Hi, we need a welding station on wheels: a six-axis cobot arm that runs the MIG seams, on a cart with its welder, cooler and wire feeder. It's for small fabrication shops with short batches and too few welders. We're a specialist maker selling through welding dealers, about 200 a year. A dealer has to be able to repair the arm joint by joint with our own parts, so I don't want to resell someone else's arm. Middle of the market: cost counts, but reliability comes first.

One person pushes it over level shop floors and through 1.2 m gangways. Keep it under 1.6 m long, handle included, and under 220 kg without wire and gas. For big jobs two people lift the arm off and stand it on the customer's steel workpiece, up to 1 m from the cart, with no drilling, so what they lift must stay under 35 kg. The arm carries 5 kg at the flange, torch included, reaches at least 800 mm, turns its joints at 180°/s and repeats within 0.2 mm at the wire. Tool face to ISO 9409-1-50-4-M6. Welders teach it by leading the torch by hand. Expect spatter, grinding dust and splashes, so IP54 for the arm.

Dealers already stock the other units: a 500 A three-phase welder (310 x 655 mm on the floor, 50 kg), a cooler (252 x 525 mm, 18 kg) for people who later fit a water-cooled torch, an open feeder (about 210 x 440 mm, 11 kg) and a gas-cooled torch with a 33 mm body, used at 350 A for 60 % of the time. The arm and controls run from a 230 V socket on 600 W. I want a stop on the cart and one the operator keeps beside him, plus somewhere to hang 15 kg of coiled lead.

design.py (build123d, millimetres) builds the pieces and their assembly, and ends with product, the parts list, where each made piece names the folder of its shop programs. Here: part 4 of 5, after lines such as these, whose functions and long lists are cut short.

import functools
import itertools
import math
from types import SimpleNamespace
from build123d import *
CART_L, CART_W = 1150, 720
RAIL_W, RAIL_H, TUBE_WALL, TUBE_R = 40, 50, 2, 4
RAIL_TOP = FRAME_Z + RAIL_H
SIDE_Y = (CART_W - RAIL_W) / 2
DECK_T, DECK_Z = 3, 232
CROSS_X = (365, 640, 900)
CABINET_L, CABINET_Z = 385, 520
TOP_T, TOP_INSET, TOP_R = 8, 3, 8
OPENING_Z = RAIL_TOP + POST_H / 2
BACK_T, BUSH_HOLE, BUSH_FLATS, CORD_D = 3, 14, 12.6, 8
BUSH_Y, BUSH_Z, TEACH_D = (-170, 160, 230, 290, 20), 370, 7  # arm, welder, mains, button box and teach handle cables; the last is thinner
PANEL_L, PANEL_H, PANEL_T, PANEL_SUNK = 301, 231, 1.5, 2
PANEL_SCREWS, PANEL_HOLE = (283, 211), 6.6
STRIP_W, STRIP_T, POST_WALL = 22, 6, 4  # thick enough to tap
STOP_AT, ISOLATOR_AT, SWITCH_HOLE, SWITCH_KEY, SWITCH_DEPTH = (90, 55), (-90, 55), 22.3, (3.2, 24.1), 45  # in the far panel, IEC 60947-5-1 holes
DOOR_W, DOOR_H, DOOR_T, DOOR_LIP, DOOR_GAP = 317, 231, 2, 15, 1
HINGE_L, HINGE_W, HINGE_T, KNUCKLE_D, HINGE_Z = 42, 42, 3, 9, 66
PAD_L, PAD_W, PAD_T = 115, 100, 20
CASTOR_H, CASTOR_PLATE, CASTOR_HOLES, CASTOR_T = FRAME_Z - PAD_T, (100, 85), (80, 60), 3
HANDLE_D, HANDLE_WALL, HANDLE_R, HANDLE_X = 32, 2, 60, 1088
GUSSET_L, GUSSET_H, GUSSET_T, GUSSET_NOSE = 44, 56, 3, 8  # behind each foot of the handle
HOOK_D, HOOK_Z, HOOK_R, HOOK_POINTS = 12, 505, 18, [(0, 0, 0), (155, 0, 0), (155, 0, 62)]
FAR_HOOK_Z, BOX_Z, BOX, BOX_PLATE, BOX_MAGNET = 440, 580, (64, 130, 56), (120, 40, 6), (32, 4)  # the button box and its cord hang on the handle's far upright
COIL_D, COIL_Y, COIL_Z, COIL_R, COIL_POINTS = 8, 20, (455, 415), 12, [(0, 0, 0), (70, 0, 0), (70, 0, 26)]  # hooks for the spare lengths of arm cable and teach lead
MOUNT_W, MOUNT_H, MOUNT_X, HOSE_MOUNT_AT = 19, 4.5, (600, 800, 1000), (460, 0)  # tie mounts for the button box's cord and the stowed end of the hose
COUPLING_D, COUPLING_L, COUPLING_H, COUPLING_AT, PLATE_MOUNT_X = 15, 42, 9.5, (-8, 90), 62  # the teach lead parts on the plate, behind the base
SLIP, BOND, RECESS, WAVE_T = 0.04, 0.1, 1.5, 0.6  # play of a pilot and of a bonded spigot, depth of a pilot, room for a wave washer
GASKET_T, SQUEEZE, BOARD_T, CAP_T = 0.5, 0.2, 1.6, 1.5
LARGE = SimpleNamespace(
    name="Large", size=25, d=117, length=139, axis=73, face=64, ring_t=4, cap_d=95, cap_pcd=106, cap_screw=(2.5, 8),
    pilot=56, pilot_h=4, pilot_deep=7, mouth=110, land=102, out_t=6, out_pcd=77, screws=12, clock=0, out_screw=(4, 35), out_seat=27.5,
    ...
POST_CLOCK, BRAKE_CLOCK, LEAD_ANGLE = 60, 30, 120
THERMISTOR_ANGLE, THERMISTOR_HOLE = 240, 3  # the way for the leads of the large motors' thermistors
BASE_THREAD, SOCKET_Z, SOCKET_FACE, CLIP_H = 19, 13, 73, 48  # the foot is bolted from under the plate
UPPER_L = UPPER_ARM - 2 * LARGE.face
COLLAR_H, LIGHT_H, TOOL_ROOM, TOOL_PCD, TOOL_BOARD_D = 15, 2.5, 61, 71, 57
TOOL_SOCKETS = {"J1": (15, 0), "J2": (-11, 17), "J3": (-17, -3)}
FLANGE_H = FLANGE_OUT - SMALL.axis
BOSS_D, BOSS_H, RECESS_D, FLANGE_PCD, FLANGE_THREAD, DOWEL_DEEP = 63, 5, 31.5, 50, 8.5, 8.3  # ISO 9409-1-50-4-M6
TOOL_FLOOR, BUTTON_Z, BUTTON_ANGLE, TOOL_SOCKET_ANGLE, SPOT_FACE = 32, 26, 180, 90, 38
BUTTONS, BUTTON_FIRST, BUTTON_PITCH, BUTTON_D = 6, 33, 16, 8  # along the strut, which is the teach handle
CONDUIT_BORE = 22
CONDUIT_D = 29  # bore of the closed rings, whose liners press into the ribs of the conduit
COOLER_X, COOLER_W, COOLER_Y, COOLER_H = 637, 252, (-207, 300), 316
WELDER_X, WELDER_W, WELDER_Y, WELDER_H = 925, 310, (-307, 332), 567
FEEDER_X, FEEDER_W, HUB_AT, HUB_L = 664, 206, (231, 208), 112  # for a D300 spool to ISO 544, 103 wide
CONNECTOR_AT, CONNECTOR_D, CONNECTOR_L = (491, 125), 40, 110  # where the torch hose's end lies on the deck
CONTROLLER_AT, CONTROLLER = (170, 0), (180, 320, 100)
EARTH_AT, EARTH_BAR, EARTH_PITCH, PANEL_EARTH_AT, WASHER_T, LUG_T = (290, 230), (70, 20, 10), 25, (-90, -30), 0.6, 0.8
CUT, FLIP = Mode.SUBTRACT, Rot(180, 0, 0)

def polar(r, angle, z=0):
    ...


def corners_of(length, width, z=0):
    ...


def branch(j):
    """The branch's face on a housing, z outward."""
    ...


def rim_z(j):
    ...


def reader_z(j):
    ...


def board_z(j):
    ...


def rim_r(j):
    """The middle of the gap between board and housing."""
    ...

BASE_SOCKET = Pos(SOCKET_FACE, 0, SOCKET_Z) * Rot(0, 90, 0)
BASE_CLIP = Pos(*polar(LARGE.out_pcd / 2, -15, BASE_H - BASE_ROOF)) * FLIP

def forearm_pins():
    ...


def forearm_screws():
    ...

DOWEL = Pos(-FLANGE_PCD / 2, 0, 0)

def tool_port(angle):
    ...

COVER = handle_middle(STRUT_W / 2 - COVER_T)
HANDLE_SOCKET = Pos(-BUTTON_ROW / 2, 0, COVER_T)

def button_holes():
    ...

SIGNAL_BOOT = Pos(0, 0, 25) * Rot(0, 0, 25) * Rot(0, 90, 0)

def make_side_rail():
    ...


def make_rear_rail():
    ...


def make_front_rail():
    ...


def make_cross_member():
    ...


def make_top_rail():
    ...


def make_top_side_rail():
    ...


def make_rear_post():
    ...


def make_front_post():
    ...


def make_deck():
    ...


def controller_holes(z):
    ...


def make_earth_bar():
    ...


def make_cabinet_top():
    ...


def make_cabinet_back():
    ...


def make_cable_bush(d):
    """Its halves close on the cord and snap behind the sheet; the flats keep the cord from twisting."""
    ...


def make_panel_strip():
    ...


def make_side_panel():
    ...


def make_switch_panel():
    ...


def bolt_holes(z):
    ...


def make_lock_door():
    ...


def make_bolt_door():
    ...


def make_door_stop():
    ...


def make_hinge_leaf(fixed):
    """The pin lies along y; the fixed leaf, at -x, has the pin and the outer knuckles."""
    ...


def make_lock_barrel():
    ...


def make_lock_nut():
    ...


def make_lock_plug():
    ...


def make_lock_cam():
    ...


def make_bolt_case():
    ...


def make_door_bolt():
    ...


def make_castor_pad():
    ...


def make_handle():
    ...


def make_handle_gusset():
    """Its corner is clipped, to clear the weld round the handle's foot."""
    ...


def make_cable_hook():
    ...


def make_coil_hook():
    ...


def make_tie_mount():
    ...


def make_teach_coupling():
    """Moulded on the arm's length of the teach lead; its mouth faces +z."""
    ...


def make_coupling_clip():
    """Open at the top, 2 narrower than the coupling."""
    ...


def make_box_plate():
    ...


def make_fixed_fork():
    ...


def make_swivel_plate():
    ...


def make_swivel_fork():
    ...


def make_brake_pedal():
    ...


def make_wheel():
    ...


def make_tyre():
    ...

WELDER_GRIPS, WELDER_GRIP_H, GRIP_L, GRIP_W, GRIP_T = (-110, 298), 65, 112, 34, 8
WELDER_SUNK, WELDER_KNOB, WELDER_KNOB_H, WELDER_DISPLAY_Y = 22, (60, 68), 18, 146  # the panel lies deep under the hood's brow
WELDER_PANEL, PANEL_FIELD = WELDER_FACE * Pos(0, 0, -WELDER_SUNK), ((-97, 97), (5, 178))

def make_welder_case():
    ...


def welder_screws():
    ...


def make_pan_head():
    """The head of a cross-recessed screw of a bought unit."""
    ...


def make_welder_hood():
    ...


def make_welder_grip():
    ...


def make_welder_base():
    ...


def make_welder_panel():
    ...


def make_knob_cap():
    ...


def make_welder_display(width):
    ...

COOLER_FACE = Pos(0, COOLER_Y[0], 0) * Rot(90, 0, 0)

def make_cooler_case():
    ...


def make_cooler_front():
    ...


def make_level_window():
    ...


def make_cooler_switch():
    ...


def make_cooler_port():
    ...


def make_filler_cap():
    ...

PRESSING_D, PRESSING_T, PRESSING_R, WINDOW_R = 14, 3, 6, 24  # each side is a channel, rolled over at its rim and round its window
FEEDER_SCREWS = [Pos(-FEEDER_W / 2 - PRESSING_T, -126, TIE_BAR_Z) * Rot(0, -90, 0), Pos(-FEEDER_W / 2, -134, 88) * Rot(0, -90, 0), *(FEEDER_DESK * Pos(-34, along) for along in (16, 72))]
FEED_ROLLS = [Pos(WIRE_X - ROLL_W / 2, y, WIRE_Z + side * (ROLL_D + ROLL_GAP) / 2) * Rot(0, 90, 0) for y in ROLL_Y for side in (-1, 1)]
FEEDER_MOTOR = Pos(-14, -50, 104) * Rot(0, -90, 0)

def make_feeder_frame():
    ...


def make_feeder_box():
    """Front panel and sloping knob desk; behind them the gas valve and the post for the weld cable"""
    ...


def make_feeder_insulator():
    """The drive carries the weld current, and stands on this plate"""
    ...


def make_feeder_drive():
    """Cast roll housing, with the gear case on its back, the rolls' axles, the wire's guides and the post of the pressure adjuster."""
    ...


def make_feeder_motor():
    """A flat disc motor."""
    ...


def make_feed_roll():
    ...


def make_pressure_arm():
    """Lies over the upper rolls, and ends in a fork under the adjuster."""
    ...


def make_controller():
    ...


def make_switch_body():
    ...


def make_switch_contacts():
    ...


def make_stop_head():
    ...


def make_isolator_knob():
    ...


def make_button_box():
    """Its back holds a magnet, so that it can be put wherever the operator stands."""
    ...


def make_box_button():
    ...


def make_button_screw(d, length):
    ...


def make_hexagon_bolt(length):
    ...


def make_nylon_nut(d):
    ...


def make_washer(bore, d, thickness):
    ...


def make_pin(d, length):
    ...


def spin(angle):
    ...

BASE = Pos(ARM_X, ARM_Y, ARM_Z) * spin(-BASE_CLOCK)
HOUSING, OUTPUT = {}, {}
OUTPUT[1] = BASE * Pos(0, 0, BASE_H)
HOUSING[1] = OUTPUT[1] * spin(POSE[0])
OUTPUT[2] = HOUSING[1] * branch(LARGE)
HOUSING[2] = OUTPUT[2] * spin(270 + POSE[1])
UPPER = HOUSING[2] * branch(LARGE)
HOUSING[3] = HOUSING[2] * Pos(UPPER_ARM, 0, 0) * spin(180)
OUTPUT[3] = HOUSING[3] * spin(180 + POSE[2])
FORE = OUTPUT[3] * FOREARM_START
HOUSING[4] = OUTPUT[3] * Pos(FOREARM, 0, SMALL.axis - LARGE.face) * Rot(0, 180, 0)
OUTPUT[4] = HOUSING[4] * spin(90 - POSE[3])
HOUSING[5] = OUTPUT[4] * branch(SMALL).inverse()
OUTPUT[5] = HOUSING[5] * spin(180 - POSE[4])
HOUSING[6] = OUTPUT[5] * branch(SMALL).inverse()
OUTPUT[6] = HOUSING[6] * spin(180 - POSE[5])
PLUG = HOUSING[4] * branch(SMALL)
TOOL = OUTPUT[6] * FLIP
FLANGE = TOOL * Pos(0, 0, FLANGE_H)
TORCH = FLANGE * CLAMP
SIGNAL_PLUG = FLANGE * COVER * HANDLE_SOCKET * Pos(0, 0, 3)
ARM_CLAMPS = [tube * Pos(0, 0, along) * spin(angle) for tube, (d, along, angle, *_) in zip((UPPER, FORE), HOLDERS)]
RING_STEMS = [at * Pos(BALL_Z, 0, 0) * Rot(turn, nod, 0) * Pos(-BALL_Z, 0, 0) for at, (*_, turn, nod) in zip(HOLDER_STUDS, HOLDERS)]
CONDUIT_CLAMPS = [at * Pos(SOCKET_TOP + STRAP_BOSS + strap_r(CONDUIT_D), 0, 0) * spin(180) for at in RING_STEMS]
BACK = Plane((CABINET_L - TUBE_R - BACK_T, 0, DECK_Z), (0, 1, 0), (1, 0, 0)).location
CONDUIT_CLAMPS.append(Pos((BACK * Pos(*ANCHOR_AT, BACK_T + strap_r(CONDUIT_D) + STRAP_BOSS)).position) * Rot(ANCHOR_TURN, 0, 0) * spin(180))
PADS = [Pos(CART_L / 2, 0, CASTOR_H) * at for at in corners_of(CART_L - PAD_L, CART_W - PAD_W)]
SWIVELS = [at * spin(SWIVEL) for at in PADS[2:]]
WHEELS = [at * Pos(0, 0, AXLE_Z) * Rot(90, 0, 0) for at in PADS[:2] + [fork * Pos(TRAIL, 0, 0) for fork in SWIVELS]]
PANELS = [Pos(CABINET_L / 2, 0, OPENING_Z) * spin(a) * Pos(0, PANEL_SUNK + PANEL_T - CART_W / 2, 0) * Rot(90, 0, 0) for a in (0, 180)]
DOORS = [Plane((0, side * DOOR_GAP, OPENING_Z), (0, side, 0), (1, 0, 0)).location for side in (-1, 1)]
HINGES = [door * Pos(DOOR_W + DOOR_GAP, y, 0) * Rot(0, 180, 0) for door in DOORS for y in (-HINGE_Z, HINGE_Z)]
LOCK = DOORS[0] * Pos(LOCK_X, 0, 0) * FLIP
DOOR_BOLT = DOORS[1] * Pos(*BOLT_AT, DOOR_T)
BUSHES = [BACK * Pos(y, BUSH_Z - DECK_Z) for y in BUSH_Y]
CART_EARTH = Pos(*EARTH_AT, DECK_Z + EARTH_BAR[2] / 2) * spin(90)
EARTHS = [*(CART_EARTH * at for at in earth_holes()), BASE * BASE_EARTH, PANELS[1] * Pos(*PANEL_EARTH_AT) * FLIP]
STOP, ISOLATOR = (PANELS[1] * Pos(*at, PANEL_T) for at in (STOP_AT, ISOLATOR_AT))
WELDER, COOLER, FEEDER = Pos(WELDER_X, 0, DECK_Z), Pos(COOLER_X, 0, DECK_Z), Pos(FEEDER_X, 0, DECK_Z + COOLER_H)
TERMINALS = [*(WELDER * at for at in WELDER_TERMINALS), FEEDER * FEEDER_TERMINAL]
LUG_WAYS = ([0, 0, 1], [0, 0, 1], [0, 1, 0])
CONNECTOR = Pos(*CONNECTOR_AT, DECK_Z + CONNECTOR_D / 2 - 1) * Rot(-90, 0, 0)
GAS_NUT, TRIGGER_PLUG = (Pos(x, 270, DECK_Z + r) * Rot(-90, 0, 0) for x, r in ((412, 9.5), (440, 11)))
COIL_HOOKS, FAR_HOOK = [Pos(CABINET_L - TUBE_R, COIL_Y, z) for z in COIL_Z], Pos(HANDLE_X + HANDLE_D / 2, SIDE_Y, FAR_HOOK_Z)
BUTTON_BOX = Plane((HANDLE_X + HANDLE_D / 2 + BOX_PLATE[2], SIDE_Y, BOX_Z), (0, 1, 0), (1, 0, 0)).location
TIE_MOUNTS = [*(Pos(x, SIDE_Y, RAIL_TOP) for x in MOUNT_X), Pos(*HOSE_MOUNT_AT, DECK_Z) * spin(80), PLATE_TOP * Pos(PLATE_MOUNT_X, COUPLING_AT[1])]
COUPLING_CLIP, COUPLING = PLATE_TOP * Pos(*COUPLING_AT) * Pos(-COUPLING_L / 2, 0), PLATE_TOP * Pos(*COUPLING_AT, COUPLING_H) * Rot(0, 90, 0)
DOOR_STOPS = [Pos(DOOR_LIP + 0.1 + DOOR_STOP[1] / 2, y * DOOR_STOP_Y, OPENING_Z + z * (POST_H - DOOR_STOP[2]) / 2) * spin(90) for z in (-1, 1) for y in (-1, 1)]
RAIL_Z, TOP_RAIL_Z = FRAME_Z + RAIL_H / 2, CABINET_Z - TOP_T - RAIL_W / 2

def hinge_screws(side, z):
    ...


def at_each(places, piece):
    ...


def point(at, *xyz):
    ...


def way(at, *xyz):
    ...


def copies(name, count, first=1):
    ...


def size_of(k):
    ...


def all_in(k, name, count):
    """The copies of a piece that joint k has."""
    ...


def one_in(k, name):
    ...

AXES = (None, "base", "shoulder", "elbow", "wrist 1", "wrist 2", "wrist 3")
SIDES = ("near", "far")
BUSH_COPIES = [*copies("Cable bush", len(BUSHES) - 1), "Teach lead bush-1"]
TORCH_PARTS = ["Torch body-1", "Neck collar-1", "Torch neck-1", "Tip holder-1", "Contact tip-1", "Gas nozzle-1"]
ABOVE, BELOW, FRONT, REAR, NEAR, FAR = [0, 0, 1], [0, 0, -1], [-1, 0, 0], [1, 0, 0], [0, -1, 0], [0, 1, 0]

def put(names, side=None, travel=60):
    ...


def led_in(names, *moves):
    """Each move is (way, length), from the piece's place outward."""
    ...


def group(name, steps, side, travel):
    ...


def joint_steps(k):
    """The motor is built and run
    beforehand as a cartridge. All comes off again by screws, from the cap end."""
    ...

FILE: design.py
def cap_steps(k):
    cap = way(HOUSING[k])
    return [put(one_in(k, name), cap, 20) for name in ("gasket", "cap", "cap ring")] + [put(all_in(k, "cap screw", 4), cap, 20)]


def flange_screws(k):
    face = HOUSING[k] * branch(LARGE)
    return [led_in(copies("Upper arm screw", 6, 12 * (k - 2) + first), (way(face), 30), (way(face, 0, side, 0), 120)) for first, side in ((1, 1), (7, -1))]


def arm_steps():
    along, fore, tool = way(UPPER), way(FORE), way(TOOL)
    flange = [put("Tool flange-1"), put("Guide button-1", way(TOOL * tool_port(BUTTON_ANGLE))), put("Tool socket-1", way(TOOL * tool_port(TOOL_SOCKET_ANGLE)))]
    wrist = [put("Wrist collar-1"), *joint_steps(6), *joint_steps(5), *joint_steps(4), put("Plug dowel-1", way(PLUG)), put("Forearm plug-1", way(PLUG)), put(copies("Forearm screw", 8), way(PLUG)),
             put(copies("Tool board standoff", 2), tool), put("Tool board-1", tool), put(copies("Tool board screw", 2), tool), put("Tool grommet-1", tool),
             put("Tool flange dowel-1", tool), put("Light ring-1", tool),
             *group("flange", flange, tool, 60), put(copies("Tool flange screw", 6), tool)]
    return [put("Base-1"), put("Base socket-1", way(BASE * BASE_SOCKET)), put("Earth lock washer-4", BELOW, 90), put(["Earth screw-4", "Base clip-1"], BELOW, 90), *joint_steps(1), *joint_steps(2),
            put(copies("Upper arm dowel", 2), along), put("Upper arm-1", along), *flange_screws(2), put(copies("Upper arm dowel", 2, 3), along),
            *group("elbow joint", [put("Elbow-1"), *joint_steps(3)], along, 60), *flange_screws(3),
            {"put": copies("Band", 2), "in_place": "opened"},  # closed rings, stretched onto the tube beforehand and now slid over the screws
            put("Forearm-1", fore), *[put(f"Forearm pin-{n}", way(FORE * at), 15) for n, at in enumerate(forearm_pins(), 1)],
            *group("wrist", wrist, fore, 60), *[put(f"Plug screw-{n}", way(FORE * at), 15) for n, at in enumerate(forearm_screws(), 1)],
            *[step for k in HOUSING for step in cap_steps(k)]]


def cart_steps():
    steps = [put("Side rail-1"), put(["Front rail-1", "Rear rail-1", *copies("Cross member", 3)], ABOVE), put("Side rail-2", FAR), put("Deck-1", ABOVE), put("Earth bar-1", ABOVE),
             put(copies("Castor pad", 4), BELOW), put(copies("Front post", 2) + copies("Rear post", 2), ABOVE), put("Cabinet back-1", REAR),
             put(copies("Top side rail", 2), ABOVE), put(copies("Top rail", 2), ABOVE), put(copies("Panel strip", 2), NEAR), put(copies("Panel strip", 2, 3), FAR),
             put(copies("Door stop", 4), FRONT), put("Cabinet top-1", ABOVE), put("Handle-1", ABOVE), put([*copies("Cable hook", 2), *copies("Coil hook", 2), "Box plate-1"], REAR),
             put(copies("Handle gusset", 2), REAR), put(BUSH_COPIES, REAR, 20), put(copies("Tie mount", len(TIE_MOUNTS) - 1), ABOVE, 20),
             *ring_steps(3, REAR), put("Anchor bolt-1", FRONT)]
    for n in (1, 2):
        steps += [put([f"Fixed fork-{n}", f"Front wheel-{n}", f"Front tyre-{n}"], BELOW),
                  put([f"Swivel plate-{n}", f"Swivel fork-{n}", f"Brake pedal-{n}", f"Rear wheel-{n}", f"Rear tyre-{n}"], BELOW)]
    steps += [led_in(copies("Castor bolt", 16)[n::2], (BELOW, 12.3), (side, 60)) for n, side in enumerate((NEAR, FAR))]
    steps += [led_in("Controller-1", (ABOVE, 20), (FRONT, 400)), put(copies("Earth lock washer", 3), ABOVE, 120),
              put(copies("Controller screw", 4) + copies("Earth screw", 3), ABOVE, 120), put(copies("Controller nut", 4), BELOW)]
    panels = [*group("switches", [put("Switch panel-1"), put(["Stop button-1", "Stop button head-1"], FAR), put(["Isolator-1", "Isolator knob-1"], FAR),
                                  put(["Stop contacts-1", "Isolator contacts-1"], NEAR), put("Panel earth screw-1", FAR), put("Earth lock washer-5", NEAR),
                                  put("Panel earth nut-1", NEAR)], FAR, 80),
              put(copies("Panel screw", 4, 5), FAR), put("Side panel-1", NEAR), put(copies("Panel screw", 4), NEAR)]
    fittings = ([put("Lock door-1"), put(["Lock barrel-1", "Lock plug-1"], FRONT), put("Lock nut-1", REAR)], [put("Bolt door-1")])
    for n in (1, 0):
        hinges = [put([f"Fixed hinge leaf-{h}", f"Moving hinge leaf-{h}"], FRONT) for h in (2 * n + 1, 2 * n + 2)]
        hinges += [put(copies("Door screw", 4, 4 * n + 1), FRONT), put(copies("Door nut", 4, 4 * n + 1), REAR)]
        steps += [*group(f"{SIDES[n]} leaf", fittings[n] + hinges, FRONT, 60), put(copies("Hinge screw", 4, 4 * n + 1), FRONT)]
    return steps + [led_in(["Bolt case-1", "Door bolt-1"], (ABOVE, 130), (REAR, 100), (NEAR, 420)), put(copies("Bolt case screw", 4), FRONT),
                    led_in("Lock cam-1", (REAR, 100), (NEAR, 420)), *panels]


def ring_steps(n, side):
    return [put([f"Conduit saddle-{n}", f"Conduit liner-{2 * n - 1}"], side), put([f"Conduit strap-{n}", f"Conduit liner-{2 * n}"], side),
            *[put(copies("Screw keeper", 2, 5), side)] * (n == 1), put(copies("Strap screw", 2, 2 * n + 3) if n < 3 else copies("Anchor knob", 2), side)]


def holder_steps(n, name):
    arm = ARM_CLAMPS[n - 1]
    outward, inward = way(arm, 1, 0, 0), way(arm, -1, 0, 0)
    return [put([f"{name} saddle-1", f"{name} liner-1"], outward), put(copies("Screw keeper", 2, 2 * n - 1), way(arm), 20),
            put([f"{name} strap-1", f"{name} liner-2"], inward), put(copies("Strap screw", 2, 2 * n - 1), inward, 90),
            put([f"Ball stud-{n}", f"Ball socket-{n}"], outward), *ring_steps(n, way(RING_STEMS[n - 1], 1, 0, 0))]


def order():
    tool, clamp = way(TOOL), way(TORCH, 1, 0, 0)
    feet = [put([f"Magnet poles-{n}", f"Fixed magnet-{n}", f"Magnet collar-{n}", f"Turning magnet-{n}"], BELOW) for n in range(1, 5)]
    stand = [put("Magnet plate-1"), *feet, put(copies("Magnet screw", 8), ABOVE), put(copies("Magnet knob", 4), ABOVE), put(copies("Knob screw", 4), NEAR, 10),
             put([f"Tie mount-{len(TIE_MOUNTS)}", "Coupling clip-1"], ABOVE, 20), put(copies("Base dowel", 2), ABOVE), put("Insulating disc-1", ABOVE),
             *group("arm", arm_steps(), ABOVE, 60), *[put(copies(name, 4), BELOW) for name in ("Bolt sleeve", "Base washer", "Base bolt", "Bolt cap")]]
    side, back = way(FLANGE * COVER), way(TORCH, -1, 0, 0)
    handle = [put("Torch strut-1"), put(copies("Teach button", BUTTONS), way(FLANGE * COVER * FLIP)), *group("cover", [put("Handle cover-1"), put("Handle socket-1", side)], side, 30),
              put(copies("Cover screw", 4), side)]
    holder = [put("Torch adapter-1"), put("Adapter dowel-1", way(TOOL, 0, 0, -1)), put(copies("Holder dowel", 2), tool), *group("teach handle", handle, tool, 60),
              put(copies("Strut screw", 2), way(TOOL, 0, 0, -1)), put("Strut back screw-1", tool), put(copies("Holder dowel", 2, 3), clamp),
              put("Clamp seat-1", clamp), put(copies("Seat screw", 2), back), put("Holder dowel-5", clamp)]
    return [*cart_steps(), *group("robot", stand, ABOVE, 100), put("Arm plug-1", way(BASE * BASE_SOCKET), 30),
            put(["Welder base-1", "Welder case-1", "Welder hood-1", *copies("Welder grip", 2), "Welder panel-1", *copies("Welder display", 2), "Welder job display-1",
                 "Welder knob cap-1", *copies("Welder screw", len(welder_screws()))], ABOVE, 700),
            put(["Cooler case-1", "Cooler front-1", "Level window-1", "Cooler switch-1", *copies("Cooler port", 2), "Filler cap-1"], ABOVE, 700),
            put(["Feeder frame-1", "Feeder box-1", "Feeder insulator-1", "Feeder drive-1", "Torch socket-1", "Gas nipple-1", "Control socket-1",
                 "Feeder motor-1", *copies("Feed roll", len(FEED_ROLLS)), "Pressure arm-1", "Pressure adjuster-1", *copies("Feeder screw", len(FEEDER_SCREWS)), "Inch button-1", "Carrying sleeve-1"], ABOVE, 400),
            put([*copies("Hub bolt", 3), "Terminal bolt-3"], FRONT), put(copies("Terminal bolt", 2), FAR), put(copies("Terminal boot", 2), FAR, 35), put("Terminal boot-3", FRONT, 35),
            put(["Button box-1", "Box magnet-1", "Box stop head-1", *copies("Box button", 2)], REAR),
            put(["Torch connector-1", "Power pin-1"], ABOVE, 300), put(["Gas nut-1", "Trigger plug-1"], ABOVE, 100),
            *group("torch holder", holder, tool, 40), *[led_in(copies("Adapter screw", 2, 2 - y), (tool, 26), (way(TOOL, 0, y, 0), 60)) for y in (1, -1)],
            put(TORCH_PARTS, clamp), put("Clamp cap-1", clamp),
            put(copies("Clamp screw", 4), back), put("Signal plug-1", side, 20), put("Teach coupling-1", ABOVE, 20), *holder_steps(1, "Upper arm"), *holder_steps(2, "Forearm")]


# ---- Wiring inside the arm and the cabinet
BUS_NETS, BUS_AMPS = ("+48V", "GND", "CANH", "CANL"), (10, 8, 5, 3, 2.5, 2, 1)  # into joint 1 to 6 and the tool board
WELD_AMPS = 270  # 350 A for 60 % of the time
BUS_LENGTHS = ((28, 195, 45), (40, 160, 45), (40, 410, 40), (60, 555, 32), (34, 120, 32), (34, 120, 32), (34, 105, 29))  # from plug to hold to plug
LEAD_LENGTHS = {"Large": (70, 65, 60), "Small": (75, 45, 38)}  # motor, brake, encoder
THERMISTOR_LEAD = 85


def end_on(copy, by, at, **more):
    """An end that leaves along the z of its place, with its pins along y."""
    return {"on": copy, "by": by, "at": point(at), "out": way(at), "row": way(at, 0, 1, 0), **more}


def held(how, copy, at):
    return {how: copy, "at": point(at), "along": way(at)}


def socket_of(k, ref):
    return {"board": one_in(k, "drive board"), "ref": ref}


def loom(name, after, a, b, run, wires, cover=None, **more):
    """Loose wires from pin to pin; each is (net, size and colour, amps)."""
    return {"name": name, "after": after, "ends": {"a": a, "b": b}, "runs": [{"via": ["a", *run, "b"], **({"cover": cover} if cover else {})}],
            "wires": [[net, f"a.{pin}", f"b.{pin}", size, amps] for pin, (net, size, amps) in enumerate(wires, 1)], **more}


def cord(name, a, b, run, kind, d, cores, holds=None):
    """One jacketed cable; each core is (net, colour, amps)."""
    return {"name": name, "ends": {"a": a, "b": b}, "holds": holds or {}, "runs": [["a", *run, "b"]],
            "cables": [{"kind": kind, "d": d, "from": "a", "to": "b", "cores": [[net, str(pin), str(pin), colour, amps] for pin, (net, colour, amps) in enumerate(cores, 1)]}]}


def crest_z(j):
    return rim_z(j) - 1.5


def joint_leads(k):
    j, at, after = size_of(k), HOUSING[k], all_in(k, "board screw", 3)[0]
    phase, fine = "AWG16 PTFE" if j is LARGE else "AWG24 PTFE", "AWG28 PTFE"

    def over_rim(ref):
        x, y = j.sockets[ref]
        angle = math.degrees(math.atan2(y, x))
        return [point(at, *polar(rim_r(j), angle, board_z(j) + 4)), point(at, *polar((rim_r(j) + math.hypot(x, y)) / 2, angle, crest_z(j) - 5 * (ref != "J3")))]

    sideways = lambda r, angle, z: at * spin(angle) * Pos(r, 0, z) * Rot(0, 90, 0)
    motor, brake, encoder = LEAD_LENGTHS[j.name]
    to_plug = [point(at, *polar(rim_r(j), LEAD_ANGLE + 12, board_z(j) + z)) for z in (-8, 3)] if j is LARGE else over_rim("J3")  # the large board's plug lies flat
    leads = [loom(f"{AXES[k]} motor", after, end_on(one_in(k, "windings"), "lead", at * spin(LEAD_ANGLE) * Pos(j.lead_r, 0, j.stack[1] + j.coil), pitch=j.lead_d / 3.7),
                  {**socket_of(k, "J3"), "fitted_in_place": True}, [motor, point(at, *polar(j.lead_r, LEAD_ANGLE, j.floor[1] + 2)), *to_plug],
                  [(net, f"{phase} {colour}", j.amps) for net, colour in zip("UVW", ("red", "white", "black"))]),
             loom(f"{AXES[k]} brake", after, end_on(one_in(k, "brake"), "lead", sideways(j.brake_d / 2, 250, j.floor[1] + 7), pitch=1.5), socket_of(k, "J4"), [brake, *over_rim("J4")],
                  [("COIL", "AWG26 PTFE orange", j.brake_amps), ("BRAKE", "AWG26 PTFE blue", j.brake_amps)]),
             loom(f"{AXES[k]} encoder", after, end_on(one_in(k, "encoder reader"), "lead", sideways(j.encoder_d / 2 + 1.5, 275, reader_z(j) + BOARD_T / 2), pitch=1),
                  socket_of(k, "J5"), [encoder, *over_rim("J5")], [(net, f"{fine} {colour}", 0.05) for net, colour in zip(("+3V3", "GND", "TX", "RX"), ("red", "black", "white", "grey"))])]
    if j is LARGE:
        root = at * spin(THERMISTOR_ANGLE) * Pos(j.lead_r, 0, j.stack[1] + j.coil)
        leads.append(loom(f"{AXES[k]} thermistor", after, end_on(one_in(k, "windings"), "lead", root, pitch=1), {**socket_of(k, "J7"), "fitted_in_place": True},
                          [THERMISTOR_LEAD, point(at, *polar(j.lead_r, THERMISTOR_ANGLE, j.floor[1] + 2)), *over_rim("J7")], [(net, f"{fine} yellow", 0.01) for net in ("PTC", "GND")]))
    return leads


def through_shaft(k):
    return [point(HOUSING[k], 0, 0, z) for z in (size_of(k).axis, -size_of(k).pilot_h)]


def over_board(k, ref, r):
    """The crest of the wires' arch from a socket to radius r."""
    j = size_of(k)
    return point(HOUSING[k], (j.sockets[ref][0] + r) / 2, 0, crest_z(j))


def up_branch(k):
    j = size_of(k)
    return point(HOUSING[k], rim_r(j), 0, j.axis + 14)


def bus():
    """Fine-stranded wires, twisted together, with the CAN pair lying opposite. They are gripped on both sides of each joint, so that its turn is taken
    by the stretch in the hollow shaft and never reaches a plug."""
    holds = {"base": held("by", "Base clip-1", BASE * BASE_CLIP * Pos(0, 0, CLIP_H) * Rot(0, 90, 0)), "tool": held("by", "Tool grommet-1", TOOL * Pos(0, 0, COLLAR_H + BOARD_T / 2))}
    for k, at in HOUSING.items():
        board = at * Pos(0, 0, board_z(size_of(k)) + BOARD_T / 2)
        holds |= {f"eye{k}": held("by", one_in(k, "bus grommet"), board), f"rim{k}": held("by", one_in(k, "edge clip"), board * Pos(rim_r(size_of(k)), 0))}
    rim, eye = lambda k: over_board(k, "J1", rim_r(size_of(k))), lambda k, ref="J2": over_board(k, ref, 0)
    inlet = end_on("Base socket-1", "solder", BASE * BASE_SOCKET * Pos(0, 0, -12) * FLIP, pitch=2.5)
    links = [(inlet, [["base"], [*through_shaft(1)[::-1], "eye1"], [eye(1)]], socket_of(1, "J2")),
             (socket_of(1, "J1"), [[rim(1), "rim1"], [up_branch(1), *through_shaft(2)[::-1], "eye2"], [eye(2)]], socket_of(2, "J2")),
             (socket_of(2, "J1"), [[rim(2), "rim2"], [up_branch(2), point(UPPER), point(UPPER, 0, 0, UPPER_L), up_branch(3), "rim3"], [rim(3)]], socket_of(3, "J1")),
             (socket_of(3, "J6"), [[eye(3, "J6"), "eye3"], [*through_shaft(3), point(OUTPUT[3], 22, 0, -48), point(FORE), point(PLUG), up_branch(4), "rim4"], [rim(4)]], socket_of(4, "J1")),
             *((socket_of(k, "J2"), [[eye(k), f"eye{k}"], [*through_shaft(k), up_branch(k + 1), f"rim{k + 1}"], [rim(k + 1)]], socket_of(k + 1, "J1")) for k in (4, 5)),
             (socket_of(6, "J2"), [[eye(6), "eye6"], [*through_shaft(6), "tool"], [point(TOOL, TOOL_SOCKETS["J1"][0] / 2, 0, TOOL_FLOOR - 2)]], {"board": "Tool board-1", "ref": "J1"})]
    steps = (one_in(1, "bus grommet"), one_in(2, "bus grommet"), "Upper arm screw-13", "Plug screw-3", one_in(4, "bus grommet"), one_in(5, "bus grommet"), "Tool grommet-1")
    out = []
    for name, after, (a, stretches, b), lengths, amps in zip((*AXES[1:], "tool"), steps, links, BUS_LENGTHS, BUS_AMPS):
        power = "AWG16" if amps > 3 else "AWG22" if amps > 1 else "AWG24"
        sizes = (f"{power} PTFE flex red", f"{power} PTFE flex black", *(f"{max(power, 'AWG22')} PTFE flex {colour}" for colour in ("yellow", "green")))
        nets = ("WRIST>+48V", *BUS_NETS[1:]) if a.get("ref") == "J6" else BUS_NETS
        run = [step for length, stretch in zip(lengths, stretches) for step in (length, *stretch)]
        out.append(loom(f"{name} bus", after, a, {**b, "fitted_in_place": True}, run, zip(nets, sizes, (amps, amps, 0.05, 0.05)), "twisted",
                        holds={step: holds[step] for step in run if isinstance(step, str)}))
    return out


def tool_leads():
    back = lambda angle: TOOL * tool_port(angle) * Pos(0, 0, -9) * FLIP
    pins = zip(("TOOL", "GND", "OUT", "IN"), ("brown", "blue", "black", "white"), (1.5, 1.5, 0.5, 0.01))
    return [loom("tool socket", "Light ring-1", end_on("Tool socket-1", "lead", back(TOOL_SOCKET_ANGLE), pitch=1.2), {"board": "Tool board-1", "ref": "J2", "fitted_in_place": True},
                 [52, point(TOOL, 2, 10, BUTTON_Z), point(TOOL, -12, 4, BUTTON_Z + 2)], [(net, f"AWG26 PTFE {colour}", amps) for net, colour, amps in pins]),
            loom("guide button", "Light ring-1", end_on("Guide button-1", "lead", back(BUTTON_ANGLE), pitch=2), {"board": "Tool board-1", "ref": "J3"},
                 [50, point(TOOL, -22, -12, BUTTON_Z), point(TOOL, -10, -16, BUTTON_Z)], [("BUTTON", "AWG28 PTFE white", 0.01), ("GND", "AWG28 PTFE black", 0.01)])]


def facing(at, side):
    return Plane(at, z_dir=side).location


def controller_socket(y, by):
    """The controller's sockets are on its back, opposite the bushes."""
    return end_on("Controller-1", by, Pos(CONTROLLER_AT[0] + CONTROLLER[0] / 2, y, DECK_Z + 60) * Rot(0, 90, 0), fitted_in_place=True)


def bush(n):
    return {"bush": held("by", BUSH_COPIES[n - 1], BUSHES[n - 1])}


def hank(hook, top, turns, width, height, pitch=CORD_D + 2):
    """A cord's spare length, hung over a hook and bound to it with hook-and-loop tape; gives the holds and the run between them."""
    r = width / 2
    loop = [(r, -r), (r, r - height), (0, -height), (-r, r - height), (-r, -r)] if height > width else [(r, -r), (0, -height), (-r, -r)]
    holds = {f"turn{n}": {"by": "tape", **held("on", hook, top * Pos(n * pitch, 0, 0) * Rot(-90, 0, 0))} for n in range(turns + 1)}
    run = ["turn0"]
    for n in range(turns):
        run += [round(math.pi * width + 2 * (height - width)), *(point(top, (n + (k + 1) / (len(loop) + 1)) * pitch, y, z) for k, (y, z) in enumerate(loop)), f"turn{n + 1}"]
    return holds, run


def arm_cable():
    """3.9 m, so that the arm can be set on the workpiece."""
    plug = {**end_on("Base socket-1", "M17 5", BASE * BASE_SOCKET * Pos(0, 0, 44)), "drawn": "Arm plug-1"}
    holds, coil = hank("Coil hook-1", COIL_HOOKS[0] * Pos(9, 0, (COIL_D + CORD_D) / 2), 4, 210, 210)
    run = [400, [375, -245, 555], [402, -190, 510], [396, -90, 470], *coil, 680, [432, 125, 360], [432, 20, 250], [430, -70, 280], [448, -140, 330], [440, -172, 368], "bush", 150]
    return cord("arm cable", plug, controller_socket(-130, "pluggable 5.08 5"), run, "3x1.5 screened cable with a twisted CAN pair", CORD_D,
                zip((*BUS_NETS, "PE"), ("red", "black", "yellow 0.34 mm2", "white 0.34 mm2", "green-yellow"), (BUS_AMPS[0], BUS_AMPS[0], 0.05, 0.05, 0)), holds | bush(1))


def box_cord():
    holds, coil = hank("Cable hook-2", FAR_HOOK * Pos(70, 0, (HOOK_D + CORD_D) / 2), 3, 100, 280)
    holds |= {f"rail{n}": held("tie", f"Tie mount-{n}", at * Pos(0, 0, MOUNT_H + CORD_D / 2) * Rot(0, 90, 0)) for n, at in enumerate(TIE_MOUNTS[:len(MOUNT_X)], 1)}
    gland = BUTTON_BOX * Pos(0, -BOX[1] / 2 - 12, BOX[2] / 2) * Rot(90, 0, 0)
    run = [270, [1140, 315, 455], [1150, 290, 400], *coil, 395, [1200, 392, 390], [1150, 380, 270], [1088, 366, 245], "rail3", 202, "rail2", 202, "rail1", 290, [490, 330, 300], [440, 300, 362], "bush",
           460, [335, 270, 400], [335, 120, 420], [335, 10, 340]]
    cores = zip(("STOP3A", "STOP3B", "STOP4A", "STOP4B", "START", "PAUSE", "24V"), ("brown", "white", "green", "yellow", "grey", "pink", "red"), [0.1] * 7)
    return cord("button box", end_on("Button box-1", "lead", gland), controller_socket(-5, "pluggable 3.81 7"), run, "7x0.5 cable", CORD_D, cores, holds | bush(4))


def cabinet_wiring():
    welder, mains = bush(2), bush(3)
    behind = lambda switch, y: switch * Pos(0, y, -SWITCH_DEPTH) * FLIP * spin(90)
    earth = lambda n, side: {"on": f"Earth screw-{n}" if n < 5 else "Panel earth screw-1", "by": "ring M5", "at": point(EARTHS[n - 1], 0, 0, WASHER_T), "out": side, "row": way(EARTHS[n - 1])}
    live = [("L", "1.5 mm2 brown", 3), ("N", "1.5 mm2 blue", 3)]
    lead = {"name": "mains", "after": "Panel screw-5",
            "ends": {"wall": {"by": "open", "at": [470, 420, 200], "out": [0, -0.6, 0.8]}, "split": {"by": "strip", "at": point(BUSHES[2], 0, 0, -30), "along": FRONT},
                     "switch": end_on("Isolator contacts-1", "ferrule", behind(ISOLATOR, -8), pitch=12), "earth": earth(2, REAR)},
            "holds": mains, "runs": [["wall", 325, [465, 320, 320], "bush", 30, "split"], ["split", 125, "switch"], ["split", 190, [305, 230, 340], [335, 232, 270], "earth"]],
            "cables": [{"kind": "3x1.5 mains cable", "d": CORD_D, "from": "wall", "to": "split",
                        "cores": [["L", "1", "1", "brown", 3], ["N", "2", "2", "blue", 3], ["PE", "3", "3", "green-yellow", 0]]}],
            "wires": [*([net, f"split.{pin}", f"switch.{pin}", size, amps] for pin, (net, size, amps) in enumerate(live, 1)), ["PE", "split.3", "earth.1", "1.5 mm2 green-yellow"]]}
    feed = loom("controller supply", "Panel screw-5", end_on("Isolator contacts-1", "ferrule", behind(ISOLATOR, 8), pitch=12), controller_socket(95, "pluggable 5.08 3"),
                [330, [285, 190, 425], [315, 100, 340]], live)
    feed["ends"]["earth"] = earth(1, NEAR)
    feed["runs"].append(["earth", 140, "b"])
    feed["wires"].append(["PE", "earth.1", "b.3", "1.5 mm2 green-yellow"])
    return [lead, feed, arm_cable(), box_cord(),
            loom("stop button", "Panel screw-5", end_on("Stop contacts-1", "ferrule", behind(STOP, 0), pitch=8), controller_socket(40, "pluggable 3.81 4"),
                 [440, [130, 190, 400], [290, 60, 360]], [(net, "0.5 mm2 yellow", 0.1) for net in ("STOP1A", "STOP1B", "STOP2A", "STOP2B")], "grey sleeve"),
            loom("arm earth", "Earth screw-4", end_on("Base socket-1", "solder", BASE * BASE_SOCKET * Pos(-4.5, 0, -12) * FLIP),
                 earth(4, FAR), [75], [("PE", "AWG16 PTFE green-yellow", 0)]),
            loom("panel earth", "Panel screw-5", earth(3, FAR), earth(5, BELOW), [150, [270, 310, 270]], [("PE", "1.5 mm2 green-yellow", 0)]),
            cord("welder interface", end_on("Welder case-1", "M12 8", facing(point(WELDER, -90, WELDER_Y[1], 365), FAR), exit=FRONT, row=ABOVE), controller_socket(135, "pluggable 3.81 6"),
                 [630, [700, 345, 610], [611, 325, 598], [550, 320, 570], [500, 270, 470], [470, 190, 385], "bush", 150], "6x0.5 screened cable", CORD_D,
                 [(net, colour, 0.1) for net, colour in zip(("ARC ON", "ARC OK", "GAS", "SET VOLTS", "SET AMPS", "0V"), ("brown", "white", "green", "yellow", "grey", "blue"))], welder)]


def welder_wiring():
    rear = lambda x, z, by: end_on("Welder case-1" if z > 110 else "Welder base-1", by, facing(point(WELDER, x, WELDER_Y[1], z), FAR), exit=FRONT, row=ABOVE)
    lug = lambda n: {"on": f"Terminal bolt-{n}", "by": "ring M8", "at": point(TERMINALS[n - 1]), "out": LUG_WAYS[n - 1], "row": way(TERMINALS[n - 1])}
    side = lambda y, z, d: {"frame": held("tie", "Feeder frame-1", FEEDER * Pos(-(FEEDER_W + d) / 2 - PRESSING_T, y, z) * Rot(90, 0, 0))}  # outside the frame, clear of the spool
    three = lambda amps: [("L", "brown", amps), ("N", "blue", amps), ("PE", "green-yellow", 0)]
    phases = [*((f"L{n}", colour, 30) for n, colour in enumerate(("brown", "black", "grey"), 1)), ("PE", "green-yellow", 0)]
    return [cord("welder supply", {"by": "open", "at": [WELDER_X + 80, 452, 180], "out": ABOVE}, end_on("Welder base-1", "lead", facing(point(WELDER, 80, WELDER_Y[1], 65), FAR)),
                 [190], "4x10 cable", 17, phases),
            cord("cooler supply", rear(-100, 85, "M12 power 3"), end_on("Cooler case-1", "lead", facing(point(COOLER, 20, COOLER_Y[1], 85), FAR)), [200], "3x0.75 cable", 6.5, three(1.5)),
            cord("feeder control", rear(-50, 385, "M17 6"), end_on("Feeder box-1", "lead", facing(point(FEEDER, -55, -20, 185), FAR)),
                 [540, [760, 360, 640], [612, 355, 672], [553, 250, 672], "frame", 195, [553, 75, 692], [588, 30, 728]], "6x0.5 cable", CORD_D,
                 zip(("MOTOR+", "MOTOR-", "VALVE", "KNOB A", "KNOB V", "0V"), ("red", "black", "green", "yellow", "grey", "blue"), (3, 3, 0.3, 0.01, 0.01, 0.3)), side(130, 124, CORD_D)),
            loom("weld cable", "Terminal bolt-1", lug(1), lug(3), [715, [880, 362, 420], [740, 372, 520], [590, 348, 622], "frame", 210],
                 [("WELD", "70 mm2 flex black", WELD_AMPS)], holds=side(165, 106, 13.3)),
            loom("work lead", "Terminal bolt-1", lug(2), {"by": "open", "at": [WELDER_X + 30, 482, 180], "out": ABOVE}, [355, [WELDER_X + 30, 412, 380]], [("WORK", "70 mm2 flex black", WELD_AMPS)]),
            {"name": "gas hose", "ends": {"a": {"by": "open", "at": [398, 400, 300], "out": ABOVE}, "b": end_on("Feeder box-1", "fitting", facing(point(FEEDER, PRESSING_D - FEEDER_W / 2, -45, 68), FRONT))},
             "runs": [["a", 740, [400, 325, 519], [410, 220, 575], [430, 90, 605], [480, -15, 615], "b"]], "cables": [{"kind": "red PU hose 10x6.5", "d": 10, "from": "a", "to": "b"}]}]

def torch_hose():
    """Two fine-stranded weld cores, the gas hose and the wire's liner lie loose in the conduit, so that they can wind round each other as the wrist turns.
    Both hoses are PTFE, as they lie against the hot cores."""
    holders = {name: held("by", f"Conduit liner-{n}", at) for name, n, at in zip(("upper", "fore", "anchor"), (1, 3, 5), CONDUIT_CLAMPS)}
    holders["deck"] = held("tie", "Tie mount-4", TIE_MOUNTS[3] * Pos(0, 0, MOUNT_H + CONDUIT_D / 2 + 0.3) * Rot(0, 90, 0))
    on_deck = [800, [492, 30, 250], [490, -62, 345], [478, 30, 445], [470, 128, 345], [468, 50, 255], "deck", 257, [425, -150, 252]]
    round_base = [[422, -305, 370], [425, -315, 460], [425, -275, 520], [420, -173, 560], [395, -70, 570], [330, -20, 585], [217, -16, 592], [130, -46, 592], [94, -134, 594], [100, -250, 605], [193, -305, 635], [290, -322, 705], [338, -317, 801]]
    round_elbow = [[305, -360, 970], [220, -430, 1035], [175, -365, 1115], [125, -325, 1205], [140, -225, 1250]]
    behind_wrist = [[270, -40, 1200], [380, 0, 1150], [450, -30, 1020], [380, 100, 930], [300, 230, 1040], [160, 260, 925]]
    stowed, torch = CONNECTOR * FLIP, TORCH * Pos(0, 0, -10) * FLIP  # for work, power pin, gas nut and trigger plug go into the feeder's three front sockets
    return {"name": "torch hose", "ends": {"a": end_on("Torch connector-1", "mould", stowed), "b": end_on("Torch body-1", "mould", torch)}, "holds": holders,
            "runs": [{"via": ["a", *on_deck, "anchor", 1420, *round_base, "upper", 578, *round_elbow, "fore", 875, *behind_wrist, "b"], "cover": f"conduit {CONDUIT_BORE}"}],
            "wires": [["WELD", f"a.{pin}", f"b.{pin}", "25 mm2 silicone flex red", WELD_AMPS / 2] for pin in (1, 2)],
            "cables": [{"kind": kind, "d": 6, "from": "a", "to": "b"} for kind in ("black PTFE hose 6x4", "wire liner in a PTFE hose 6x4")]}


def connector_tails():
    root = lambda along, z: CONNECTOR * Pos(1 - CONNECTOR_D / 2, -z, along) * Rot(0, -90, 0)
    return [{"name": "gas tail", "ends": {"a": end_on("Torch connector-1", "mould", root(22, 0)), "b": end_on("Gas nut-1", "fitting", GAS_NUT * FLIP)},
             "runs": [["a", 190, [420, 160, 245], "b"]], "cables": [{"kind": "black PU hose 8x5", "d": 8, "from": "a", "to": "b"}]},
            cord("trigger tail", end_on("Torch connector-1", "mould", root(60, 0)), end_on("Trigger plug-1", "mould", TRIGGER_PLUG * FLIP), [135, [440, 200, 243]], "2x0.5 cable", 5,
                 [("TRIGGER", "brown", 0.1), ("0V", "blue", 0.1)])]


TEACH = ("DRAG", "POINT", "LINE", "CIRCLE", "ARC START", "ARC END")


def teach_extension():
    """A core for each button, and 24 V. Like the arm cable, it unplugs at the arm's foot and has a spare length, so that the arm can be set on the workpiece."""
    holds, coil = hank("Coil hook-2", COIL_HOOKS[1] * Pos(5, 0, (COIL_D + TEACH_D) / 2), 6, 140, 140, TEACH_D + 1.5)
    holds["plate"] = held("tie", "Tie mount-5", TIE_MOUNTS[4] * Pos(0, 0, MOUNT_H + TEACH_D / 2) * Rot(0, 90, 0))
    run = [30, "plate", 400, [350, -105, 572], [398, -125, 520], [390, -110, 450], [385, -45, 424], *coil,
           330, [445, 80, 390], [455, 70, 330], [460, 25, 335], [430, 20, 370], "bush", 220, [330, 0, 375], [315, -60, 310]]
    cores = zip((*TEACH, "24V"), ("white", "brown", "green", "yellow", "grey", "pink", "blue"), (*[0.01] * BUTTONS, 0.05))
    return cord("teach extension", end_on("Teach coupling-1", "M12 8", COUPLING), controller_socket(-70, "pluggable 3.81 8"), run, "7x0.25 screened cable", TEACH_D, cores, holds | bush(5))


def teach_lead():
    """7 x 0.25 screened, from the coupling on the magnet plate to the teach handle's plug. It is tied to the hose and goes where the hose goes"""
    stretches = {"cart": [point(COUPLING, 0, 0, -COUPLING_L), [118, -98, 580], [104, -125, 596], [108, -165, 615], [132, -245, 648], [192, -272, 680]],
                 "upper arm": [[262, -305, 745], [262, -352, 832], [192, -392, 955], [158, -392, 1020], [153, -368, 1086]],
                 "forearm": [[159, -344, 1146], [154, -262, 1198], [157, -197, 1224], [182, -131, 1235], [276, -34, 1223]],
                 "tool": [[351, 11, 1213], [410, 63, 1190], [443, 128, 1155], [439, 200, 1110], [396, 259, 1075], [337, 294, 1040], [277, 305, 996], [234, 275, 932], [222, 220, 880], [231, 186, 879],
                          point(SIGNAL_PLUG * SIGNAL_BOOT, 0, 0, 22)]}
    return {"d": TEACH_D, "finish": "black rubber", "through": [[body, at] for body, points in stretches.items() for at in points]}


def handle_wiring():
    """Each button has a wire of its own to the socket; their 24 V goes from one to the next."""
    ends = {f"key{n}": end_on(f"Teach button-{n}", "solder", FLANGE * at * Pos(0, 0, -8) * FLIP, pitch=2) for n, at in enumerate(button_holes(), 1)}
    ends = {"socket": end_on("Handle socket-1", "lead", FLANGE * COVER * HANDLE_SOCKET * Pos(0, 0, -6) * FLIP, pitch=0.8), **ends}
    wires = [[net, f"socket.{n}", f"key{n}.1", "AWG30 PTFE white", 0.01] for n, net in enumerate(TEACH, 1)]
    wires += [["24V", f"{a}.{7 if a == 'socket' else 2}", f"{b}.2", "AWG30 PTFE red", 0.05] for a, b in itertools.pairwise(ends)]
    forks = {f"fork{n}": {"at": point(FLANGE * at, BUTTON_PITCH / 2, 0, -13), "along": way(FLANGE * at, 1, 0, 0)} for n, at in enumerate(button_holes()[:-1], 1)}
    runs = [["socket", 11, "fork1"], *([a, BUTTON_PITCH + 1, b] for a, b in itertools.pairwise(forks)), *([f"fork{min(n, BUTTONS - 1)}", 11, f"key{n}"] for n in range(1, BUTTONS + 1))]
    return {"name": "teach handle", "after": "Teach button-1", "ends": ends, "holds": forks, "runs": runs, "wires": wires}


def tie_tails():
    """The uncut ends of the four ties that bind the teach lead to the hose."""
    tails = (("forearm ring", [177, -134, 1232], [200, -142, 1299]), ("forearm", [285, -27, 1220], [306, -28, 1297]),
             ("forearm", [172, -353, 1127], [196, -351, 1147]), ("tool", [193, 262, 928], [129, 304, 947]))
    return [{"d": 1.5, "finish": "black plastic", "through": [[body, root], [body, tip]]} for body, root, tip in tails]


def harnesses():
    return [*(lead for k in HOUSING for lead in joint_leads(k)), *bus(), *tool_leads(), *cabinet_wiring(), *welder_wiring(), torch_hose(), *connector_tails(), handle_wiring(), teach_extension()]


def tolerances():
    """The flange's dowel lies true to the recess beside it, so that it and the adapter's pilot both go in."""
    seat = lambda z, pilot, dowel: {"datums": [point(Pos(0, FLANGE_PCD / 2, z)), point(Pos(pilot / 2, 0, z - 2))],
                                    "features": [{"at": point(DOWEL * Pos(0, 0, dowel)), "d": 6, "size": "H7", "position": 0.02}]}
    return {"Tool flange": seat(FLANGE_H, RECESS_D, FLANGE_H - 3), "Torch adapter": seat(0, RECESS_D - SLIP, 3)}


def show():
    go = lambda seconds, *angles, **more: {"move": dict(zip(AXES[1:], angles)), "seconds": seconds, **more}
    seam = [(-0.2, 2.3, -16.6, 46.8, -13.4, -7.3), (5.7, 0.6, -15.2, 46.6, -10.5, -8.5), (16.9, -5.5, -9, 42.4, -12.3, -12),
            (23.3, 1.1, -10.8, 32.7, -13.2, -17.5), (27, 8.8, -13.8, 25, -10.7, -21.8)]
    return [{"move": {f"magnet {n}": 180 for n in range(1, 5)}, "seconds": 0.4}, {"light": True, "seconds": 0.2},
            go(0.7, -2, 8, -9, 36, -20, -10), go(0.4, -2.7, 5.7, -20.7, 50.1, -19.4, -10), *(go(0.45, *angles, steady=True) for angles in seam),
            go(0.4, 28, 9, 2, 9, -11, -20), go(1.2, 68, -24, 25, 43, 10, -45), go(1.2, 0, 0, 0, 0, 0, 0)]


if __name__ == "__main__":
    assembly = Compound(children=[
        *at_each([Pos(CART_L / 2, -SIDE_Y, RAIL_Z), Pos(CART_L / 2, SIDE_Y, RAIL_Z) * spin(180)], make_side_rail()),  # Side rail
        Pos(RAIL_W / 2, 0, RAIL_Z) * spin(-90) * make_front_rail(),  # Front rail-1
        Pos(CART_L - RAIL_W / 2, 0, RAIL_Z) * spin(90) * make_rear_rail(),  # Rear rail-1
        *at_each([Pos(x, 0, DECK_Z - DECK_T - RAIL_W / 2) * spin(90) for x in CROSS_X], make_cross_member()),  # Cross member
        Pos(CART_L / 2, 0, DECK_Z - DECK_T) * make_deck(),  # Deck-1
        *at_each([Plane((RAIL_W / 2, side * SIDE_Y, OPENING_Z), (0, 0, side), (-1, 0, 0)).location for side in (-1, 1)], make_front_post()),  # Front post
        *at_each([Pos(CABINET_L - RAIL_W / 2, side * SIDE_Y, OPENING_Z) * Rot(0, 90, 0) for side in (-1, 1)], make_rear_post()),  # Rear post
        *at_each([Pos(RAIL_W / 2, 0, TOP_RAIL_Z) * spin(-90), Pos(CABINET_L - RAIL_W / 2, 0, TOP_RAIL_Z) * spin(90)], make_top_rail()),  # Top rail
        *at_each([Pos(CABINET_L / 2, -SIDE_Y, TOP_RAIL_Z), Pos(CABINET_L / 2, SIDE_Y, TOP_RAIL_Z) * spin(180)], make_top_side_rail()),  # Top side rail
        Pos(CABINET_L / 2, 0, CABINET_Z - TOP_T) * make_cabinet_top(),  # Cabinet top-1
        BACK * make_cabinet_back(),  # Cabinet back-1
        *at_each(BUSHES[:-1], make_cable_bush(CORD_D)),  # Cable bush
        BUSHES[-1] * make_cable_bush(TEACH_D),  # Teach lead bush-1
        *at_each([panel * Pos(side * PANEL_SCREWS[0] / 2, 0, -STRIP_T / 2) * spin(90) for panel in PANELS for side in (-1, 1)], make_panel_strip()),  # Panel strip
        PANELS[0] * make_side_panel(),  # Side panel-1
        PANELS[1] * make_switch_panel(),  # Switch panel-1
        *at_each([panel * at for panel in PANELS for at in corners_of(*PANEL_SCREWS, PANEL_T)], make_button_screw(5, 8)),  # Panel screw
        DOORS[0] * make_lock_door(),  # Lock door-1
        DOORS[1] * make_bolt_door(),  # Bolt door-1
        *at_each(HINGES, make_hinge_leaf(True)),  # Fixed hinge leaf
        *at_each(HINGES, make_hinge_leaf(False)),  # Moving hinge leaf
        *at_each(hinge_screws(-1, HINGE_T), make_button_screw(4, 8)),  # Hinge screw
        *at_each(hinge_screws(1, HINGE_T), make_button_screw(4, 12)),  # Door screw
        *at_each([at * FLIP for at in hinge_screws(1, -DOOR_T)], make_nylon_nut(4)),  # Door nut
        LOCK * make_lock_barrel(),  # Lock barrel-1
        LOCK * make_lock_nut(),  # Lock nut-1
        LOCK * make_lock_plug(),  # Lock plug-1
        LOCK * make_lock_cam(),  # Lock cam-1
        DOOR_BOLT * make_bolt_case(),  # Bolt case-1
        DOOR_BOLT * make_door_bolt(),  # Door bolt-1
        *at_each([DOORS[1] * at * FLIP for at in bolt_holes(0)], make_button_screw(3, 5)),  # Bolt case screw
        *at_each([at * Pos(0, 0, PAD_T / 2) for at in PADS], make_castor_pad()),  # Castor pad
        *at_each(PADS[:2], make_fixed_fork()),  # Fixed fork
        *at_each(PADS[2:], make_swivel_plate()),  # Swivel plate
        *at_each(SWIVELS, make_swivel_fork()),  # Swivel fork
        *at_each(SWIVELS, make_brake_pedal()),  # Brake pedal
        *at_each(WHEELS[:2], make_wheel()),  # Front wheel
        *at_each(WHEELS[:2], make_tyre()),  # Front tyre
        *at_each(WHEELS[2:], make_wheel()),  # Rear wheel
        *at_each(WHEELS[2:], make_tyre()),  # Rear tyre
        *at_each([pad * at * FLIP for pad in PADS for at in corners_of(*CASTOR_HOLES, -CASTOR_T)], make_hexagon_bolt(12)),  # Castor bolt
        Pos(HANDLE_X, 0, RAIL_TOP) * make_handle(),  # Handle-1
        *at_each([Pos(HANDLE_X + HANDLE_D / 2, side * SIDE_Y + GUSSET_T / 2, RAIL_TOP) * Rot(90, 0, 0) for side in (-1, 1)], make_handle_gusset()),  # Handle gusset
        *at_each([Pos(HANDLE_X + HANDLE_D / 2, -SIDE_Y, HOOK_Z), FAR_HOOK], make_cable_hook()),  # Cable hook
        *at_each(COIL_HOOKS, make_coil_hook()),  # Coil hook
        *at_each(TIE_MOUNTS, make_tie_mount()),  # Tie mount
        COUPLING_CLIP * make_coupling_clip(),  # Coupling clip-1
        COUPLING * make_teach_coupling(),  # Teach coupling-1
        *at_each(DOOR_STOPS, make_door_stop()),  # Door stop
        BUTTON_BOX * Pos(0, 0, -BOX_PLATE[2] / 2) * spin(90) * make_box_plate(),  # Box plate-1
        BUTTON_BOX * make_button_box(),  # Button box-1
        BUTTON_BOX * make_pin(*BOX_MAGNET),  # Box magnet-1
        BUTTON_BOX * Pos(0, 36, BOX[2] - 11) * make_stop_head(),  # Box stop head-1
        *at_each([BUTTON_BOX * Pos(0, y, BOX[2]) for y in (-10, -42)], make_box_button()),  # Box button

        Pos(*CONTROLLER_AT, DECK_Z) * make_controller(),  # Controller-1
        *at_each([Pos(CART_L / 2, 0, DECK_Z) * at for at in controller_holes(2)], make_button_screw(5, 12)),  # Controller screw
        *at_each([Pos(CART_L / 2, 0, DECK_Z) * at * FLIP for at in controller_holes(-DECK_T)], make_nylon_nut(5)),  # Controller nut
        CART_EARTH * make_earth_bar(),  # Earth bar-1
        *at_each([at * Pos(0, 0, WASHER_T + LUG_T) for at in EARTHS[:4]], make_button_screw(5, 8)),  # Earth screw
        PANELS[1] * Pos(*PANEL_EARTH_AT, PANEL_T) * make_button_screw(5, 12),  # Panel earth screw-1
        EARTHS[4] * Pos(0, 0, WASHER_T + LUG_T) * make_nylon_nut(5),  # Panel earth nut-1
        *at_each(EARTHS, make_washer(5.3, 10, WASHER_T)),  # Earth lock washer
        STOP * make_switch_body(),  # Stop button-1
        STOP * make_stop_head(),  # Stop button head-1
        ISOLATOR * make_switch_body(),  # Isolator-1
        STOP * make_switch_contacts(),  # Stop contacts-1
        ISOLATOR * make_switch_contacts(),  # Isolator contacts-1
        ISOLATOR * make_isolator_knob(),  # Isolator knob-1

        WELDER * make_welder_base(),  # Welder base-1
        WELDER * make_welder_case(),  # Welder case-1
        WELDER * make_welder_hood(),  # Welder hood-1
        *at_each([WELDER * Pos(0, y, WELDER_H + WELDER_GRIP_H) for y in WELDER_GRIPS], make_welder_grip()),  # Welder grip
        WELDER * WELDER_PANEL * make_welder_panel(),  # Welder panel-1
        *at_each([WELDER * WELDER_PANEL * Pos(x, WELDER_DISPLAY_Y) for x in (-32, 32)], make_welder_display(42)),  # Welder display
        WELDER * WELDER_PANEL * Pos(-78, WELDER_DISPLAY_Y) * make_welder_display(16),  # Welder job display-1
        WELDER * WELDER_PANEL * Pos(*WELDER_KNOB, WELDER_KNOB_H) * make_knob_cap(),  # Welder knob cap-1
        *at_each([WELDER * at for at in welder_screws()], make_pan_head()),  # Welder screw
        COOLER * make_cooler_case(),  # Cooler case-1
        COOLER * COOLER_FACE * make_cooler_front(),  # Cooler front-1
        COOLER * COOLER_FACE * Pos(0, 182) * make_level_window(),  # Level window-1
        COOLER * COOLER_FACE * Pos(-93, 281) * make_cooler_switch(),  # Cooler switch-1
        *at_each([COOLER * COOLER_FACE * Pos(102, z) for z in (230, 272)], make_cooler_port()),  # Cooler port
        COOLER * Pos(-22, -150, COOLER_H) * make_filler_cap(),  # Filler cap-1
        FEEDER * make_feeder_frame(),  # Feeder frame-1
        FEEDER * make_feeder_box(),  # Feeder box-1
        FEEDER * make_feeder_insulator(),  # Feeder insulator-1
        FEEDER * make_feeder_drive(),  # Feeder drive-1
        FEEDER * FEEDER_MOTOR * make_feeder_motor(),  # Feeder motor-1
        *at_each([FEEDER * at for at in FEED_ROLLS], make_feed_roll()),  # Feed roll
        FEEDER * make_pressure_arm(),  # Pressure arm-1
